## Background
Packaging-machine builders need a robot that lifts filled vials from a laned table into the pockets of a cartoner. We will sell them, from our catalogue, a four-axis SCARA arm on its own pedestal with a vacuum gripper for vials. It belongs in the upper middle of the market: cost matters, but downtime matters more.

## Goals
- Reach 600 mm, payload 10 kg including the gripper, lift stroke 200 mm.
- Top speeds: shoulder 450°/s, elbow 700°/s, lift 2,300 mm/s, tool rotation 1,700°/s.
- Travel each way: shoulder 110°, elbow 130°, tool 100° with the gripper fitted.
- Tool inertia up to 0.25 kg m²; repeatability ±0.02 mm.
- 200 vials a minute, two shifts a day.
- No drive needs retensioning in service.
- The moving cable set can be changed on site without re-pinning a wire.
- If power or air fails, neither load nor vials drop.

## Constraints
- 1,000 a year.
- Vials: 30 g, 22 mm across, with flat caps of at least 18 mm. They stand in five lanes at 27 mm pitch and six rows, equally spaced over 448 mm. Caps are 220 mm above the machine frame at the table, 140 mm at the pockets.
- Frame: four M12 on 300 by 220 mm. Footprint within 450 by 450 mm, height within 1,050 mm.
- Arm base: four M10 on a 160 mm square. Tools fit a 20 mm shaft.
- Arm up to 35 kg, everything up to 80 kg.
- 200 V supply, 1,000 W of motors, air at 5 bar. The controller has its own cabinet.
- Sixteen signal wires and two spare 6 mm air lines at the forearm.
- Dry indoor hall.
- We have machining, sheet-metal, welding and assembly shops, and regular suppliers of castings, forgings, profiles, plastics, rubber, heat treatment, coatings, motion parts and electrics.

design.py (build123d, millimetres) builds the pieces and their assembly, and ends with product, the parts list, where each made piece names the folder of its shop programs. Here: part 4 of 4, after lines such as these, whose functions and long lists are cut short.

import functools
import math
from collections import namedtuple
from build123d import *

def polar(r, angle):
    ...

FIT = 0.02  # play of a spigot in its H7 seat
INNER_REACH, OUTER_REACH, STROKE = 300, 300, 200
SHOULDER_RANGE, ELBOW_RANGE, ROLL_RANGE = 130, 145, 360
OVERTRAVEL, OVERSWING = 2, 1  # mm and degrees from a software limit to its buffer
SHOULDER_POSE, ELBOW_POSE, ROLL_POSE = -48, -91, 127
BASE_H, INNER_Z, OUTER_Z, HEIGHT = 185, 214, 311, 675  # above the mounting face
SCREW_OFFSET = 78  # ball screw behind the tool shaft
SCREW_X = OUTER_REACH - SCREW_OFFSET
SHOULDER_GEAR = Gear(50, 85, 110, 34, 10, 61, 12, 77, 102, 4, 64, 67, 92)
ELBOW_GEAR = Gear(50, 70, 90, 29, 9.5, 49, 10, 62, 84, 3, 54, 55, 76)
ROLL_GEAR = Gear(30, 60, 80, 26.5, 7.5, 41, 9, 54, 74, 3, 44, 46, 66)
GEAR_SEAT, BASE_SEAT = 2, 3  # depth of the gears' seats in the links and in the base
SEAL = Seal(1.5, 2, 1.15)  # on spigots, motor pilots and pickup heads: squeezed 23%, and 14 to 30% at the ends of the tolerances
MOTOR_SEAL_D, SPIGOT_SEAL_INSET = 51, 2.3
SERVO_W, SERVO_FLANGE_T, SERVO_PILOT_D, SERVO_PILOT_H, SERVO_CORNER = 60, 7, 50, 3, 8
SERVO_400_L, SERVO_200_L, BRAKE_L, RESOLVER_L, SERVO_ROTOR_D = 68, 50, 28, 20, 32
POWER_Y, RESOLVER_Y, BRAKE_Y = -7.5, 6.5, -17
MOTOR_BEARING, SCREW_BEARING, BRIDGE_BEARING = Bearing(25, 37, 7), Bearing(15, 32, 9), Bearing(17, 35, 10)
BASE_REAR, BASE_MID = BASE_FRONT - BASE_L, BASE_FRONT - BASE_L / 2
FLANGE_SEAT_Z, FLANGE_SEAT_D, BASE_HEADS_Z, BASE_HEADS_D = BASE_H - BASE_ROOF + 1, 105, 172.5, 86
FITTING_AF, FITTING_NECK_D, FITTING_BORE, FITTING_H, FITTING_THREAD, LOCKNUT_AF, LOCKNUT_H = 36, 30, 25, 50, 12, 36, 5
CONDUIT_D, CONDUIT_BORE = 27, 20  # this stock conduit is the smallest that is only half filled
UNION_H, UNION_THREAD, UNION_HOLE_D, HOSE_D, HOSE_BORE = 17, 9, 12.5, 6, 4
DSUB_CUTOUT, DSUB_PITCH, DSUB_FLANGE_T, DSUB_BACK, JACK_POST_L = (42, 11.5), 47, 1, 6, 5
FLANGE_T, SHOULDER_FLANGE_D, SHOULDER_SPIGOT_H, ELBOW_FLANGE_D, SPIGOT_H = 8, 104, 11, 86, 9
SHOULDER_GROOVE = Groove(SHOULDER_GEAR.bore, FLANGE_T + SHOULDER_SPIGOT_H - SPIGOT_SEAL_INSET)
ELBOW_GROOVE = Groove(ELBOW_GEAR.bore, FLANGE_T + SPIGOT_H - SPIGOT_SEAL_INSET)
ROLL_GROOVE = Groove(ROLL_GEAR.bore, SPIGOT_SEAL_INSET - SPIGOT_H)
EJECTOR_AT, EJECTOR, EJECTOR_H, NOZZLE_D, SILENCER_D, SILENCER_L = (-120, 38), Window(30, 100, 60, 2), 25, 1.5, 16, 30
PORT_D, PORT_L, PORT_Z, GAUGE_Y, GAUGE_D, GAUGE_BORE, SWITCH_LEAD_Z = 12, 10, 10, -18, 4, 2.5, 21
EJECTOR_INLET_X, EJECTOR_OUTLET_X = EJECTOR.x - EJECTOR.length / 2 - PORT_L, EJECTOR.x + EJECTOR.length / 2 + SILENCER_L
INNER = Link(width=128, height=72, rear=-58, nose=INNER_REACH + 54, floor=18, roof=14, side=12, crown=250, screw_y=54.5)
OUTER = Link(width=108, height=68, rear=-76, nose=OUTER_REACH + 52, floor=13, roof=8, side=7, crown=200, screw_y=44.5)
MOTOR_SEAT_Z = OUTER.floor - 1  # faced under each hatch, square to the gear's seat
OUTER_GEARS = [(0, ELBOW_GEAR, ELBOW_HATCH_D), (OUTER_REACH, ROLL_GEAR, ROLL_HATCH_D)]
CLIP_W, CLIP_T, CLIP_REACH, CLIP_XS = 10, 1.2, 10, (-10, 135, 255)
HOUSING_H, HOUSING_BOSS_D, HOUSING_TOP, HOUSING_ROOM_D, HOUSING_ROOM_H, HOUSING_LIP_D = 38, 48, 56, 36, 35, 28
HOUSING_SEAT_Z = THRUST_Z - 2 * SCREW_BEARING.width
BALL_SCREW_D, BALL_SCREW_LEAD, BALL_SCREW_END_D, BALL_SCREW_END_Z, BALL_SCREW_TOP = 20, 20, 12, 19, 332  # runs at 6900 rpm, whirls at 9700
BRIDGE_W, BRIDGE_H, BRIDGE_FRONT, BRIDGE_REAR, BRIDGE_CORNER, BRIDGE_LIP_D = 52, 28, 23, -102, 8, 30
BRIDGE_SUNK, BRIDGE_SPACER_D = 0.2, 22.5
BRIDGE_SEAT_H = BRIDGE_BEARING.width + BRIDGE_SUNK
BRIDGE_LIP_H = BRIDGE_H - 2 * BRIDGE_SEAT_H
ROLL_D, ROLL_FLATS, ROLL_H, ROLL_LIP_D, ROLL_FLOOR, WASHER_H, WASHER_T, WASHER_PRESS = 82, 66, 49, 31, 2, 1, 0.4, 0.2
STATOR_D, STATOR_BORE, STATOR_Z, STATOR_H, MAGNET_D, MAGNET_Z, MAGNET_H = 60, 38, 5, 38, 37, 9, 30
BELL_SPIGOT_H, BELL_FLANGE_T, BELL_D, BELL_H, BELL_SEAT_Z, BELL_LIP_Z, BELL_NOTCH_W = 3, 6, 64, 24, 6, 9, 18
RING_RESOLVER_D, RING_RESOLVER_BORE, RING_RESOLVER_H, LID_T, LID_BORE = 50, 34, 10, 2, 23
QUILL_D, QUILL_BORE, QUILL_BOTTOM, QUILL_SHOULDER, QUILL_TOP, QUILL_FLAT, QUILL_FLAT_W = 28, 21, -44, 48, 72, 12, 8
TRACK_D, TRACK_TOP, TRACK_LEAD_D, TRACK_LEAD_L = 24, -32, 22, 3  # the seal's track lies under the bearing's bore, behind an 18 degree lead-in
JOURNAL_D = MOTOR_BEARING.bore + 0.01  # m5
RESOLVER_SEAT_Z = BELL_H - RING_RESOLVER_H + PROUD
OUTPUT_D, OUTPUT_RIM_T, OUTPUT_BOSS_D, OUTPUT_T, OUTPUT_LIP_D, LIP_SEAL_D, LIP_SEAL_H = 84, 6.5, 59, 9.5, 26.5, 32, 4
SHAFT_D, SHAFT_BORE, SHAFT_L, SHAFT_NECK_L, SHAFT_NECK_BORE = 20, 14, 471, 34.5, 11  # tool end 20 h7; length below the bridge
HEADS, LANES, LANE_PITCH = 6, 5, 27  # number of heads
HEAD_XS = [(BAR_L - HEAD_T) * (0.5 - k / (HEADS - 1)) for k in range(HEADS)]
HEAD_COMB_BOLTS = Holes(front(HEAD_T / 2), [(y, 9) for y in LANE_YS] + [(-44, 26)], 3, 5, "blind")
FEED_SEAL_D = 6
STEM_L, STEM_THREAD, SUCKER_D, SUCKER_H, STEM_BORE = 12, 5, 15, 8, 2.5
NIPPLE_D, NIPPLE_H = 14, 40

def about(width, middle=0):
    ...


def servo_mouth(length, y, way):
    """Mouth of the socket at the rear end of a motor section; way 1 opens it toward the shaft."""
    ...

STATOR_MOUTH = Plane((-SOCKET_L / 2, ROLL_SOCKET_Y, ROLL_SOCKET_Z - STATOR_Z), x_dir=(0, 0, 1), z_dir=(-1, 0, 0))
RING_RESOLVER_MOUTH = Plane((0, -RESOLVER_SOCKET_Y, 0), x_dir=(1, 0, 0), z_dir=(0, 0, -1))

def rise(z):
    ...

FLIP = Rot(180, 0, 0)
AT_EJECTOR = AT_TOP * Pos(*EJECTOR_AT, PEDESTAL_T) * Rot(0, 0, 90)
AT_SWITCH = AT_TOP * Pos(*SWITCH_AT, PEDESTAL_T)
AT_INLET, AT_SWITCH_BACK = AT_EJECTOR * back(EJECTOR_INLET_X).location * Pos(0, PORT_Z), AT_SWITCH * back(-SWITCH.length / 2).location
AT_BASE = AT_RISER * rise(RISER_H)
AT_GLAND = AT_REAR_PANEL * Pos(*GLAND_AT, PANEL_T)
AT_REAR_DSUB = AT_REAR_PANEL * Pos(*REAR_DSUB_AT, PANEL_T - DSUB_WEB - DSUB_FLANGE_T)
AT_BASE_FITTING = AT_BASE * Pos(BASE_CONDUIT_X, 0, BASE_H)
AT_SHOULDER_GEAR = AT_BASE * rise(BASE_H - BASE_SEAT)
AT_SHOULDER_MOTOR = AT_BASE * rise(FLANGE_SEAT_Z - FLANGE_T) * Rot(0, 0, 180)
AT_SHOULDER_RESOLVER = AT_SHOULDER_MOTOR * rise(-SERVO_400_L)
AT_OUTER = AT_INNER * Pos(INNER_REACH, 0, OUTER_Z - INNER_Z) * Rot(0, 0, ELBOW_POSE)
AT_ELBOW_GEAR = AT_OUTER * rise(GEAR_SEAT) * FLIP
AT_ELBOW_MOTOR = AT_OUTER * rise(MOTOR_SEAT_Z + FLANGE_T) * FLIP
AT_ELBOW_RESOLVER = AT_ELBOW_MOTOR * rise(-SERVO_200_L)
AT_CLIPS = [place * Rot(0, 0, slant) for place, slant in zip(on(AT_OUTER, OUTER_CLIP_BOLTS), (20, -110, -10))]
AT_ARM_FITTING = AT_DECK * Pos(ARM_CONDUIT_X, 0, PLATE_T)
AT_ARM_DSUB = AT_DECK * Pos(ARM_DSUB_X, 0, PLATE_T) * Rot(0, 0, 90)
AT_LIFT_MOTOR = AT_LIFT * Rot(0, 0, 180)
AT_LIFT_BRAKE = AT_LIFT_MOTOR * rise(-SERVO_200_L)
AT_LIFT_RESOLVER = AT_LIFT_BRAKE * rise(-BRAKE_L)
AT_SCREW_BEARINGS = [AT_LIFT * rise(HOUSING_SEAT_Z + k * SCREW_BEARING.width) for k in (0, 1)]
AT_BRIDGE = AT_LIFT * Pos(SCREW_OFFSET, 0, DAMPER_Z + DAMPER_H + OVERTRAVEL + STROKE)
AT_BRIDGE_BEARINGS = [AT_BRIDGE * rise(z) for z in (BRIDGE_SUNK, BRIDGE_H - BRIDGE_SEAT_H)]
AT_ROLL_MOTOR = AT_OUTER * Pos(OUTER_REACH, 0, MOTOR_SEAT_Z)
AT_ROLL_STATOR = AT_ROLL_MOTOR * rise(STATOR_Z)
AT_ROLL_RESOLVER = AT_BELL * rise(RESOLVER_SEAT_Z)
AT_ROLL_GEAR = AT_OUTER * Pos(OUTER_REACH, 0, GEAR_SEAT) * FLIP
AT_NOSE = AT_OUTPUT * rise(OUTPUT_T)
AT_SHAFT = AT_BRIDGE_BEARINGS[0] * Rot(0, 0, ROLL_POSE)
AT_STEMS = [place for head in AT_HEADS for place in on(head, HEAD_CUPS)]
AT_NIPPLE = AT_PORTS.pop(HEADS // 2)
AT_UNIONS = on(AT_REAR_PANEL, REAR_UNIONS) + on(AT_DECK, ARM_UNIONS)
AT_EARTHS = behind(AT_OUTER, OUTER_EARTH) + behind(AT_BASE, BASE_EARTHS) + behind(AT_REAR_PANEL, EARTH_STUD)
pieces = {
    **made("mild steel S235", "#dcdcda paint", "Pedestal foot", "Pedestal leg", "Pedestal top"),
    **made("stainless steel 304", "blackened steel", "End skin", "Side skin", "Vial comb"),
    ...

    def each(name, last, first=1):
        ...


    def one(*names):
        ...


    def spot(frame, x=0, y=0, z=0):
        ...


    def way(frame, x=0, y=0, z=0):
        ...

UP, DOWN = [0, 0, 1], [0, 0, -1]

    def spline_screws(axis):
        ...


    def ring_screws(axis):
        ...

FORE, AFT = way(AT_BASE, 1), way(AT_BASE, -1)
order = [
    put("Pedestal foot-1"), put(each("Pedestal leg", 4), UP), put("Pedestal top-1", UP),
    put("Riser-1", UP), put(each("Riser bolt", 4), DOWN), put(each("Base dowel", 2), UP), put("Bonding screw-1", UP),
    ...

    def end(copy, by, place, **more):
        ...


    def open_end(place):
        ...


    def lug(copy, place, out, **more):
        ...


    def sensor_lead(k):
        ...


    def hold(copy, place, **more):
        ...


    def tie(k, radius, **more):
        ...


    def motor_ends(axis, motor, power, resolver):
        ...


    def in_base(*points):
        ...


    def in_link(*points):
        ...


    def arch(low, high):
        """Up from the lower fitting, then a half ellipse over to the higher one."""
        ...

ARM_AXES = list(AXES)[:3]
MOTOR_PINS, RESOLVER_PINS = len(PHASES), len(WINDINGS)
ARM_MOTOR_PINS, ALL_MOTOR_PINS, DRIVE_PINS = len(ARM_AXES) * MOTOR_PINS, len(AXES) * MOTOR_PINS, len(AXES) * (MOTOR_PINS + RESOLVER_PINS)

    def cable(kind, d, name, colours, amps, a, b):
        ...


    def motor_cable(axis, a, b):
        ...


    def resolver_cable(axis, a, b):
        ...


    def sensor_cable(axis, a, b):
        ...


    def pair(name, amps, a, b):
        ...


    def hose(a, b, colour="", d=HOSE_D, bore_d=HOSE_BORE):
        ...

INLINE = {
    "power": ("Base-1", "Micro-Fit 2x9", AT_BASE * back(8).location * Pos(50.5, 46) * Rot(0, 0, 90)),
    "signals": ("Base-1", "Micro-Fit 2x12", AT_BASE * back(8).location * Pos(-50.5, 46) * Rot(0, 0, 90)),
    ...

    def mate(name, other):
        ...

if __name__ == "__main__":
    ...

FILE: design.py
    harnesses = [{
        "name": "Roll power lead",
        "after": "Tie screw-1",
        "ends": {"motor": end("Roll stator-1", "Micro-Fit 2x3", AT_ROLL_STATOR * STATOR_MOUTH.location, after="Lid screw-1"), "plug": end(*INLINE["roll power"])},
        "runs": [["motor", 140, *in_link((222, 38, 33)), "plug"]],
        "cables": [motor_cable("roll", ("motor", 0), ("plug", 0))],
    }, {
        "name": "Roll resolver lead",
        "after": "Tie screw-1",
        "ends": {"motor": end("Roll resolver-1", "Micro-Fit 2x4", AT_ROLL_RESOLVER * RING_RESOLVER_MOUTH.location, after="Lid screw-1"), "sensor": sensor_lead(3),
                 "plug": end(*INLINE["roll resolver"])},
        "holds": {"wall": tie(2, 3)},
        "runs": [["motor", 95, "wall", 75, "plug"], ["sensor", 158, *in_link((341, -20, 47), (330, -40, 34), (290, -41, 25)), "wall"]],
        "cables": [resolver_cable("roll", ("motor", 0), ("plug", 0)), sensor_cable("roll", ("sensor", 0), ("plug", RESOLVER_PINS))],
    }, {
        "name": "Shoulder origin lead",
        "after": "Shoulder flange screw-1",
        "ends": {"sensor": sensor_lead(1), "plug": end(*INLINE["shoulder origin"])},
        "runs": [["sensor", 57, "plug"]],
        "cables": [sensor_cable("shoulder", ("sensor", 0), ("plug", 0))],
    }, {
        "name": "Elbow origin lead",
        "after": "Elbow flange screw-1",
        "ends": {"sensor": sensor_lead(2), "plug": end(*INLINE["elbow origin"])},
        "runs": [["sensor", 172, *in_link((-35, 40, 47)), "plug"]],
        "cables": [sensor_cable("elbow", ("sensor", 0), ("plug", 0))],
    }, {
        # A spare part: it is drawn through conduit and fittings, pinned and tested on the bench, and comes with both plates and both user sockets.
        # At the robot no plug passes a hole and no contact is pulled: one end drops into the link's window, the other slides into the base's notch.
        "name": "Machine harness",
        "after": "@harness plate",
        "ends": {
            **mate("power", "Robot cable.power"), **mate("signals", "Robot cable.signals"), **mate("origins", "Robot cable.origins"),
            "base earth": lug("Earth screw-3", AT_EARTHS[2], way(AT_BASE, y=-1), after="Earth washer-3"),
            "link earth": lug("Earth screw-1", AT_EARTHS[0], way(AT_OUTER, y=1), after="Earth washer-1"),
            **motor_ends("elbow", "Elbow motor-1", AT_ELBOW_MOTOR * servo_mouth(SERVO_200_L, POWER_Y, 1).location, AT_ELBOW_RESOLVER * servo_mouth(0, RESOLVER_Y, 1).location),
            **motor_ends("lift", "Lift motor-1", AT_LIFT_MOTOR * servo_mouth(SERVO_200_L, POWER_Y, 1).location, AT_LIFT_RESOLVER * servo_mouth(RESOLVER_L, RESOLVER_Y, 1).location),
            **mate("roll power", "Roll power lead.plug"), **mate("roll resolver", "Roll resolver lead.plug"), **mate("elbow origin", "Elbow origin lead.plug"),
            "brake": end("Lift brake-1", "Micro-Fit 2x1", AT_LIFT_BRAKE * servo_mouth(BRAKE_L, BRAKE_Y, 1).location),
            "user in": end("Rear panel-1", "D-sub 25", AT_REAR_DSUB * rise(-DSUB_BACK) * FLIP, drawn="Rear user socket-1"),
            "user out": end("Harness plate-1", "D-sub 25", AT_ARM_DSUB * rise(-DSUB_BACK) * FLIP, drawn="User socket-1", fitted_in_place=True),  # in its plate, on the bench
            **{f"air {k + 1}": end(f"Air union-{k + 1}", "fitting", place * rise(-UNION_THREAD) * FLIP, **({"after": "Jack post-4"} if k > 2 else {})) for k, place in enumerate(AT_UNIONS)},
        },
        "holds": {"base": hold("Conduit fitting-1", AT_BASE_FITTING, after="@conduit plate"), "arm": hold("Conduit fitting-2", AT_ARM_FITTING),
                  "floor": tie(1, 3.4, after="Earth washer-1"), "power tie": tie(3, 3.9, after="@conduit plate"), "signal tie": tie(4, 3.4, after="@conduit plate")},
        "runs": [
            ["power", 185, *in_base((48, -47, 80)), "power tie", 132, "base"],
            ["signals", 185, *in_base((48, 47, 80)), "signal tie", 132, "base"],
            ["origins", 150, *in_base((40, 49, 97)), "signal tie"],
            ["base earth", 200, *in_base((-108, -36, 70)), "base"],
            ["user in", 130, "base"],
            ["air 1", 200, *in_base((-92, 34, 80)), "base"],
            ["air 2", 175, *in_base((-98, 32, 95)), "base"],
            ["air 3", 150, *in_base((-102, 28, 112)), "base"],
            # In the arch, hoses, cables and wires lie in a long helix and slide under twist; the inserts of both glands grip them
            {"via": ["base", 895, *arch(AT_BASE_FITTING, AT_ARM_FITTING), "arm"], "cover": f"conduit {CONDUIT_BORE}"},
            ["arm", 135, *in_link((66, 6, 24)), "elbow power"],
            ["arm", 140, *in_link((66, -7, 28)), "elbow resolver"],
            ["arm", 85, "elbow origin"],
            ["arm", 96, *in_link((116, 0, 42)), "user out"],
            ["arm", 135, *in_link((128, 12, 28)), "air 4"],
            ["arm", 135, *in_link((128, 0, 28)), "air 5"],
            ["arm", 135, *in_link((128, -12, 28)), "air 6"],
            ["arm", 95, "link earth"],
            ["arm", 100, "floor"],
            ["floor", 58, "lift power"],
            ["floor", 90, "brake"],
            ["floor", 106, "lift resolver"],
            ["arm", 108, "roll power"],
            ["arm", 108, "roll resolver"],
        ],
        "wires": [
            *pair("brake", 0.3, ("power", ARM_MOTOR_PINS), ("brake", 0)),
            *pair("elbow origin", 0.01, ("origins", 0), ("elbow origin", 0)),
            *pair("roll origin", 0.01, ("origins", 2), ("roll resolver", RESOLVER_PINS)),
            ["PE", "base earth.1", "link earth.1", "1.5 mm2 PTFE flex green-yellow", 0],
            *[[f"user {pin}", f"user in.{pin}", f"user out.{pin}", "0.2 mm2 PTFE flex grey", 1] for pin in range(1, 21)],
        ],

        "cables": [
            *[motor_cable(axis, ("power", MOTOR_PINS * n), (f"{axis} power", 0)) for n, axis in enumerate(ARM_AXES)],
            *[resolver_cable(axis, ("signals", RESOLVER_PINS * n), (f"{axis} resolver", 0)) for n, axis in enumerate(ARM_AXES)],
            *[hose(f"air {k}", f"air {k + 3}") for k in (1, 2, 3)],
        ],
    }, {
        "name": "Robot cable",  # it comes with the rear panel, and is plugged through the base's open front
        "after": "@rear panel",
        "ends": {
            "controller": open_end(AT_GLAND * rise(FITTING_H + 50)),  # it runs on for 3.5 m
            "panel earth": lug("Earth stud-1", AT_EARTHS[3], UP),
            "base earth": lug("Earth screw-2", AT_EARTHS[1], FORE, after="Earth washer-2"),
            **motor_ends("shoulder", "Shoulder motor-1", AT_SHOULDER_MOTOR * servo_mouth(SERVO_400_L, POWER_Y, -1).location, AT_SHOULDER_RESOLVER * servo_mouth(RESOLVER_L, RESOLVER_Y, -1).location),
            **mate("shoulder origin", "Shoulder origin lead.plug"), **{name: end(*INLINE[name]) for name in ("power", "signals", "origins")},
        },
        "holds": {"gland": hold("Cable gland-1", AT_GLAND)},
        "runs": [
            {"via": ["controller", 81, "gland"], "cover": "sleeve"},
            ["gland", 150, "shoulder power"],
            ["gland", 145, "shoulder resolver"],
            ["gland", 200, *in_base((-60, -50, 100)), "shoulder origin"],
            ["gland", 115, *in_base((-105, -22, 70)), "panel earth"],
            ["gland", 105, *in_base((-85, 6, 36)), "base earth"],
            ["gland", 175, "power"],
            ["gland", 175, "signals"],
            ["gland", 175, "origins"],
        ],
        "wires": [
            *pair("brake", 0.3, ("controller", DRIVE_PINS), ("power", ARM_MOTOR_PINS)),
            *pair("shoulder origin", 0.01, ("controller", DRIVE_PINS + 2), ("shoulder origin", 0)),
            *pair("elbow origin", 0.01, ("controller", DRIVE_PINS + 4), ("origins", 0)),
            *pair("roll origin", 0.01, ("controller", DRIVE_PINS + 6), ("origins", 2)),
            ["PE", f"controller.{DRIVE_PINS + 9}", "panel earth.1", "1.5 mm2 green-yellow", 0],
            ["PE", f"controller.{DRIVE_PINS + 10}", "base earth.1", "1.5 mm2 green-yellow", 0],
        ],
        "cables": [
            *[motor_cable(axis, ("controller", MOTOR_PINS * n), ("power", MOTOR_PINS * n)) for n, axis in enumerate(ARM_AXES)],
            motor_cable("shoulder", ("controller", ARM_MOTOR_PINS), ("shoulder power", 0)),
            *[resolver_cable(axis, ("controller", ALL_MOTOR_PINS + RESOLVER_PINS * n), ("signals", RESOLVER_PINS * n)) for n, axis in enumerate(ARM_AXES)],
            resolver_cable("shoulder", ("controller", DRIVE_PINS - RESOLVER_PINS), ("shoulder resolver", 0)),
        ],
    }, {
        "name": "Gripper air",
        "ends": {"port": end("Air union-4", "fitting", AT_UNIONS[3] * rise(UNION_H)), "gripper": end("Hose nipple-1", "fitting", AT_NIPPLE * rise(NIPPLE_H))},
        "holds": {f"clip {k}": {"by": f"Hose clip-{k}", "at": spot(place, 0, -CLIP_REACH, HOSE_D / 2 + CLIP_T), "along": way(place, 1)} for k, place in enumerate(AT_CLIPS, 1)},
        "runs": [["port", 510, *in_link((120, 30, 200), (-8, 30, 200), (-70, 55, 120), (-62, 60, 55)), "clip 1", 188, *in_link((60, 60, 6)), "clip 2",
                  160, *in_link((190, -58, 2)), "clip 3", 600, *in_link((360, -105, 50), (435, -165, 0), (360, -115, -50)), "gripper"]],
        "cables": [hose("port", "gripper", "white")],
    }, {
        "name": "Vacuum line",
        "ends": {"ejector": end("Vacuum ejector-1", "fitting", AT_EJECTOR * rise(EJECTOR_H + PORT_L)), "port": end("Air union-1", "fitting", AT_UNIONS[0] * rise(UNION_H))},
        "runs": [["ejector", 115, "port"]],
        "cables": [hose("ejector", "port", "white")],
    }, {
        "name": "Gauge line",
        "ends": {"ejector": end("Vacuum ejector-1", "fitting", AT_INLET * Pos(-GAUGE_Y, 0)),
                 "switch": end("Vacuum switch-1", "fitting", AT_SWITCH_BACK * Pos(0, PORT_Z, PORT_L))},
        "holds": {"top": tie(5, GAUGE_D / 2)},
        "runs": [["ejector", 195, "top", 106, "switch"]],
        "cables": [hose("ejector", "switch", "white", GAUGE_D, GAUGE_BORE)],
    }, {
        "name": "Air supply",
        "ends": {"ejector": end("Vacuum ejector-1", "fitting", AT_INLET), "machine": open_end(AT_INLET * rise(80))},
        "runs": [["ejector", 80, "machine"]],
        "cables": [hose("machine", "ejector")],
    }, {
        "name": "Valve lead",
        "ends": {"valves": end("Vacuum ejector-1", "lead", AT_INLET * Pos(GAUGE_Y, 0, -PORT_L), pitch=0), "controller": open_end(AT_INLET * Pos(GAUGE_Y, 0, 80))},
        "runs": [["valves", 90, "controller"]],
        "cables": [cable("3x0.25 cable", 4, "valves", {"stop": "brown", "blow": "black", "0V": "blue"}, 0.13, ("controller", 0), ("valves", 0))],
    }, {
        "name": "Switch lead",
        "ends": {"switch": end("Vacuum switch-1", "lead", AT_SWITCH_BACK * Pos(0, SWITCH_LEAD_Z), pitch=0),
                 "controller": open_end(AT_SWITCH * Pos(-55, -150, -25) * Rot(125, 0, 0))},
        "runs": [["switch", 190, "controller"]],
        "cables": [cable("3x0.25 cable", 4, "vacuum switch", {"+24V": "brown", "signal": "black", "0V": "blue"}, 0.03, ("controller", 0), ("switch", 0))],
    }]

    # ------------------------------------------------------------ product
    def swing(limit, pose):
        return [-limit - pose, limit - pose]

    def hinge(name, carrier, body, frame, **more):
        return {"name": name, "type": "hinge", "on": carrier, "moves": body, "at": spot(frame), "axis": UP, **more}

    def geared(axis, ratio):
        return {"follows": f"{axis.lower()} rotor", "drive": axis.lower(), "ratio": ratio, "between": one(f"{axis} wave generator", f"{axis} flexspline"), "unit": True}

    def bore_fit(z, x=0, size="H7", position=0.06):
        return {"at": [x, 0, z], "size": size, "position": position}

    def shaft_fit(d, z, size, position=0.03):
        return {"at": [d / 2, 0, z], "size": size, "position": position}

    def groove_fit(groove):
        return {**shaft_fit(groove.d - 2 * SEAL.depth, groove.z, "h8"), "ra": 1.6}

    def level(x, y, z, place=0.03):
        return {"at": [x, y, z], "place": place}

    def held(datum, *features):
        """Datum A is the face through that point, datum B the first feature."""
        return {"general": "ISO 2768-mK", "datums": [list(datum), features[0]["at"]], "features": list(features)}

    def flange_fits(groove):
        rim = groove.d / 2 + 10
        return held((rim, 0, FLANGE_T), bore_fit(FLANGE_T / 2), shaft_fit(groove.d - FIT, FLANGE_T + 3, "h6"), groove_fit(groove),
                    level(rim, 0, 0, 0.02), level(MOTOR_SEAL_D / 2 + 1, 0, SEAL.depth, 0.02))

    LIFT_RANGE = [-STROKE, 0]
    product = {
        "name": "Four-axis beltless SCARA robot arm with a vacuum gripper for vials",
        "yearly": 1000,
        "pieces": pieces,
        "bodies": {
            "base": ["Base-1"],
            "shoulder rotor": one("Shoulder rotor", "Shaft key", "Shoulder wave generator", "Set screw, thread lock"),
            "inner link": [*one("Inner link", "Shoulder flexspline", "Shoulder outer O-ring", "Elbow flexspline", "Elbow outer O-ring", "Stop block", "Stop post, thread lock"),
                           *ring_screws("Shoulder"), *ring_screws("Elbow"), *each("Inner link cap", 2), *each("Inner cap screw", 8), *each("Stop block screw", 2),
                           "Stop dowel-1", *each("Shoulder stop buffer", 2), *each("Eye plug screw, thread lock", 2)],
            "elbow rotor": [*one("Elbow rotor", "Elbow wave generator"), "Shaft key-2", "Set screw, thread lock-2"],
            "outer link": [
                *one("Outer link", "Elbow circular spline", "Elbow inner O-ring", "Elbow motor flange", "Elbow motor", "Elbow resolver", "Elbow cap", "Harness plate", "Tall cover",
                     "Lift motor cover", "Lift motor", "Lift brake", "Lift resolver", "Screw housing", "Screw retainer", "Roll motor housing", "Roll stator", "Wave washer",
                     "Roll end bell", "Roll resolver", "Roll motor lid", "Roll circular spline", "Roll inner O-ring", "Roll spigot O-ring", "Elbow spigot O-ring", "Earth screw"),
                "Pilot O-ring-2", "Earth washer-1", "Stop dowel-2", *each("Union locknut", 6, 4), *each("Origin sensor", 3, 2), *each("Sensor nut", 3, 2),
                *each("Hose clip", 3), *each("Clip screw, thread lock", 3),
                "Stop block-2", "Conduit fitting-2", "Fitting locknut-2", "User socket-1", *each("Air union", 6, 4), *spline_screws("Elbow"), *spline_screws("Roll"), *each("Outer cap screw", 8),
                *each("Plate screw, thread lock", 4), *[copy for name in ("Stop block screw", "Eye plug screw, thread lock", "Jack post") for copy in each(name, 4, 3)],
                *[copy for name in ("Outer link cap", "Elbow stop buffer", "Tie mount", "Cover rail", "Thrust bearing outer ring", "Roll bearing outer ring") for copy in each(name, 2)],
                *[copy for name in ("Elbow flange", "Elbow servo", "Elbow cap", "Rail", "Cover", "Lower cover", "Lift servo", "Housing", "Retainer", "End bell", "Tie", "Lid")
                  for copy in each(f"{name} screw", 4)],
            ],
            "lift rotor": [*one("Lift rotor", "Coupling", "Ball screw", "Thrust locknut", "Screw damper"), *each("Thrust bearing inner ring", 2)],
            "bridge": [*one("Bridge", "Ball nut", "Bridge retainer"), *each("Bridge bearing outer ring", 2), *each("Nut flange screw", 4), *each("Bridge screw", 4)],
            "roll rotor": [*one("Roll rotor shaft", "Roll rotor", "Resolver spacer", "Roll resolver ring", "Roll wave generator"), "Set screw, thread lock-3", *each("Roll bearing inner ring", 2)],
            "roll output": [*one("Roll flexspline", "Roll outer O-ring", "Output flange", "Lip seal", "Spline nut", "Origin pin"),
                            *ring_screws("Roll"), *each("Output screw, thread lock", 6)],
            "tool shaft": [
                *one("Spline shaft", "Bridge spacer", "Shaft locknut", "Shaft damper", "Stop collar", "Collar screw", "Gripper hub", "Gripper bar", "Hose nipple", "Hub set screw, thread lock"),
                *each("Hub dowel", 2), *each("Head dowel", 2 * HEADS),
                *each("Bridge bearing inner ring", 2), *each("Hub clamp screw", 3), *each("Bar screw", 4), *each("Bar plug screw, thread sealant", 2), *each("Head O-ring", HEADS),
                *each("Pickup head", HEADS), *each("Head screw", 2 * HEADS), *each("Head plug screw, thread sealant", 2 * HEADS), *each("Port screw, thread sealant", HEADS - 1),
                *each("Pickup stem", HEADS * LANES), *each("Suction cup", HEADS * LANES), *each("Vial comb", 2), *each("Comb screw, thread lock", 2 * len(HEAD_COMB_BOLTS.points)),
            ],
        },
        "joins": [
            *[[leg, plate, "weld"] for leg in each("Pedestal leg", 4) for plate in one("Pedestal foot", "Pedestal top")],  # MIG fillets
            # Pins are m6 in H7, drawn at the nominal size
            *[[pin, "Riser-1", "press"] for pin in each("Base dowel", 2)], *[[f"Stop dowel-{k}", f"Stop block-{k}", "press"] for k in (1, 2)],
            *[[pin, "Gripper hub-1", "press"] for pin in each("Hub dowel", 2)], ["Origin pin-1", "Roll flexspline-1", "press"],
            *[[pin, f"Pickup head-{k}", "press"] for k in range(1, HEADS + 1) for pin in each("Head dowel", 2 * k, 2 * k - 1)],
            *[[ring, "Roll rotor shaft-1", "press"] for ring in each("Roll bearing inner ring", 2)],
            ["Roll stator-1", "Roll motor housing-1", "glue"], ["Roll rotor-1", "Roll rotor shaft-1", "glue"], ["Roll resolver ring-1", "Roll rotor shaft-1", "glue"],
            ["Roll wave generator-1", "Roll rotor shaft-1", "glue"], ["Lip seal-1", "Output flange-1", "press"], ["Screw damper-1", "Ball screw-1", "press"], ["Shaft damper-1", "Spline shaft-1", "press"],
            *[[f"Tie mount-{k}", f"{wall}-1", "glue"] for k, wall in enumerate(("Outer link", "Outer link", "Base", "Base", "Pedestal top"), 1)],
            ["Coupling-1", "Lift rotor-1", "clamp"], ["Coupling-1", "Ball screw-1", "clamp"],
            ["Stop collar-1", "Spline shaft-1", "clamp"], ["Gripper hub-1", "Spline shaft-1", "clamp"],
        ],
        "joints": [
            hinge("shoulder", "base", "inner link", AT_SHOULDER_GEAR, range=swing(SHOULDER_RANGE, SHOULDER_POSE)),
            hinge("elbow", "inner link", "outer link", AT_ELBOW_GEAR, range=swing(ELBOW_RANGE, ELBOW_POSE)),
            hinge("roll", "outer link", "roll output", AT_ROLL_GEAR, range=[-ROLL_RANGE, ROLL_RANGE]),  # 0: the gripper along the lanes; this cell works within 120 degrees of it
            {"name": "lift", "type": "slide", "on": "roll output", "moves": "tool shaft", "at": spot(AT_NOSE), "axis": UP, "range": LIFT_RANGE},
            {"name": "bridge", "type": "slide", "on": "outer link", "moves": "bridge", "at": spot(AT_BRIDGE), "axis": UP, "range": LIFT_RANGE},  # no axis of its own
            hinge("shoulder rotor", "base", "shoulder rotor", AT_SHOULDER_MOTOR),
            hinge("elbow rotor", "outer link", "elbow rotor", AT_ELBOW_MOTOR),
            hinge("lift rotor", "outer link", "lift rotor", AT_SCREW_BEARINGS[1]),
            hinge("roll rotor", "outer link", "roll rotor", AT_ROLL_MOTOR),
        ],
        "loops": [{"between": ["bridge", "tool shaft"], "at": spot(AT_BRIDGE_BEARINGS[0]), "axis": UP}],
        "couples": [
            geared("Shoulder", -SHOULDER_GEAR.ratio), geared("Elbow", ELBOW_GEAR.ratio), geared("Roll", -ROLL_GEAR.ratio),
            {"follows": "lift rotor", "drive": "bridge", "ratio": -360 / BALL_SCREW_LEAD, "between": one("Ball screw", "Ball nut"), "unit": True},
        ],
        "stops": [
            {"joint": "lift", "at": OVERTRAVEL, "between": one("Shaft damper", "Spline nut")},
            {"joint": "lift", "at": -STROKE - OVERTRAVEL, "between": one("Ball nut", "Screw damper")},
        ],
        # The controller sets each acceleration from payload and pose. It holds the torques to the gears' repeated peak, and the lift's
        # force to the 258 N m that the shoulder's bearing allows: all 500 N within 400 mm of reach, 320 N at 600.
        "drives": [
            {"joint": "shoulder", "by": one("Shoulder motor", "Shoulder rotor"), "rated": 44, "peak": 125, "speed": 450},
            {"joint": "elbow", "by": one("Elbow motor", "Elbow rotor"), "rated": 22, "peak": 65, "speed": 700},
            {"joint": "lift", "by": one("Lift motor", "Lift rotor"), "rated": 180, "peak": 500, "speed": 2300, "brake": True},
            {"joint": "roll", "by": one("Roll stator", "Roll rotor"), "rated": 10, "peak": 16, "speed": 1700},
        ],
        "tools": [{"on": "Spline shaft-1", "at": spot(AT_SHAFT, z=-SHAFT_L), "payload_kg": 10}],
        "order": order,
        "harnesses": harnesses,
        "show": [
            {"move": {"lift": -110}, "seconds": 0.6},
            {"move": {"lift": 0}, "seconds": 0.6},
            {"move": {"shoulder": 70, "elbow": 45, "roll": -103}, "seconds": 1.6},
            {"move": {"lift": -190}, "seconds": 0.8},
            {"move": {"lift": 0}, "seconds": 0.8},
            {"move": {"shoulder": 0, "elbow": 0, "roll": 0}, "seconds": 1.6},
        ],
        "stands": False,
        "mounted": ["Pedestal foot-1"],  # by four M12 of the machine, reached with the skins off
        "tolerances": {
            "Base": held((BASE_MID, 65, 0), bore_fit(BASE_H - BASE_SEAT / 2), bore_fit(BASE_HEADS_Z + 2, position=0.03)),
            "Inner link": held((INNER_REACH / 2, 0, 0), bore_fit(GEAR_SEAT - 0.5), bore_fit(INNER.height - GEAR_SEAT + 0.5, INNER_REACH)),
            # Each motor's pilot is bored in one set-up with its gear's seat, and runs within 0.02 of it
            "Outer link": held((OUTER_REACH / 2, 0, 0), *[bore_fit(z, x, position=0.035) for z in (GEAR_SEAT - 0.5, GEAR_SEAT + 2) for x in (0, OUTER_REACH)],
                               bore_fit(OUTER.height - 3, SCREW_X), *[level(x, hatch_d / 2 - 3, MOTOR_SEAT_Z) for x, _, hatch_d in OUTER_GEARS]),
            "Bridge": held((-SCREW_OFFSET / 2, 0, BRIDGE_H), bore_fit(BRIDGE_SEAT_H / 2), bore_fit(BRIDGE_H - BRIDGE_SEAT_H / 2, position=0.02),
                           *[level(BRIDGE_LIP_D / 2 + 1, 0, z) for z in about(BRIDGE_LIP_H, BRIDGE_H / 2)]),
            "Bridge spacer": held((BRIDGE_SPACER_D / 2 - 1, 0, 0), bore_fit(BRIDGE_LIP_H / 2, size="H9"), level(BRIDGE_SPACER_D / 2 - 1, 0, BRIDGE_LIP_H, 0.003)),  # to its bridge's lip
            "Screw housing": held((HOUSING_BOSS_D / 2 + 3, 0, HOUSING_H), bore_fit(HOUSING_TOP - SCREW_BEARING.width), bore_fit(SERVO_PILOT_H / 2),
                                  shaft_fit(HOUSING_BOSS_D - FIT, HOUSING_H + 3, "h8"), level(HOUSING_LIP_D / 2 + 1, 0, HOUSING_SEAT_Z), level(*polar(HOUSING_BOSS_D / 2 - 4, 45), HOUSING_TOP)),
            "Shoulder motor flange": flange_fits(SHOULDER_GROOVE),
            "Elbow motor flange": flange_fits(ELBOW_GROOVE),
            "Output flange": held((LIP_SEAL_D / 2 + 8, 0, 0), bore_fit(-GEAR_SEAT / 2), bore_fit(LIP_SEAL_H / 2), bore_fit(OUTPUT_T + GEAR_SEAT / 2), level(OUTPUT_LIP_D / 2 + 3, 0, OUTPUT_T)),
            # In the link's H7 pilot the spigot lies at most 0.025 off the axis, and the bearing seat 0.01 off the spigot's
            "Roll motor housing": held((STATOR_D / 2, 0, 0), shaft_fit(ROLL_GEAR.bore - FIT, -3, [-0.005, 0.012]), bore_fit(-MOTOR_BEARING.width / 2, size="H6", position=0.02),
                                       groove_fit(ROLL_GROOVE), bore_fit(ROLL_H / 2, position=0.03), level(STATOR_D / 2 + 2, 0, ROLL_H), level(ROLL_LIP_D / 2 + 1, 0, -MOTOR_BEARING.width)),
            "Roll end bell": held((STATOR_D / 2 + 2, 0, 0), shaft_fit(STATOR_D - FIT, -1, "h7"), bore_fit(BELL_SEAT_Z / 2, size="H6", position=0.02),
                                  bore_fit(BELL_H - RING_RESOLVER_H / 2, position=0.04), level(ROLL_LIP_D / 2 + 1, 0, BELL_SEAT_Z),
                                  level(RING_RESOLVER_D / 2 - 1, 0, RESOLVER_SEAT_Z), level(BELL_D / 2 - 3, 0, BELL_H)),
            "Roll rotor shaft": held((JOURNAL_D / 2 + 0.5, 0, WASHER_H), *[shaft_fit(JOURNAL_D, z, "js5", 0.01) for z in (-WASHER_H, QUILL_SHOULDER + 3)],
                                     shaft_fit(QUILL_D, MAGNET_Z + MAGNET_H / 2, "h7"), {**shaft_fit(TRACK_D, TRACK_TOP - 3, "h8"), "ra": 0.4},
                                     level(JOURNAL_D / 2 + 0.5, 0, QUILL_SHOULDER, 0.05)),
            "Gripper bar": {"general": "ISO 2768-mK", "datums": [[0, 0, 0]], "features": [{**level(x, FEED_SEAL_D / 2, SEAL.depth, 0.04), "ra": 1.6} for x in HEAD_XS]},
        },
        "spec": {
            "grams": 68500,  # arm 31 kg; pedestal 26, riser 8.3 and gripper 3.2 are estimates
            "volts": 200,
            "watts": 1000,
            "flows": [  # 0.7 bar is the vacuum
                {"of": "air", "bar": 0.7, "in": spot(AT_STEMS[0], z=STEM_L - 2), "out": spot(AT_NIPPLE, z=NIPPLE_H - 2), "bore": 2},
                {"of": "air", "bar": 0.7, "in": spot(AT_EJECTOR, z=EJECTOR_H + PORT_L - 2), "out": spot(AT_EJECTOR, EJECTOR_OUTLET_X - 2, z=PORT_Z), "bore": 3},
                {"of": "air", "bar": 5, "in": spot(AT_EJECTOR, EJECTOR_INLET_X + 2, z=PORT_Z), "out": spot(AT_EJECTOR, EJECTOR_OUTLET_X - 2, z=PORT_Z), "bore": 1},
            ],
        },
    }
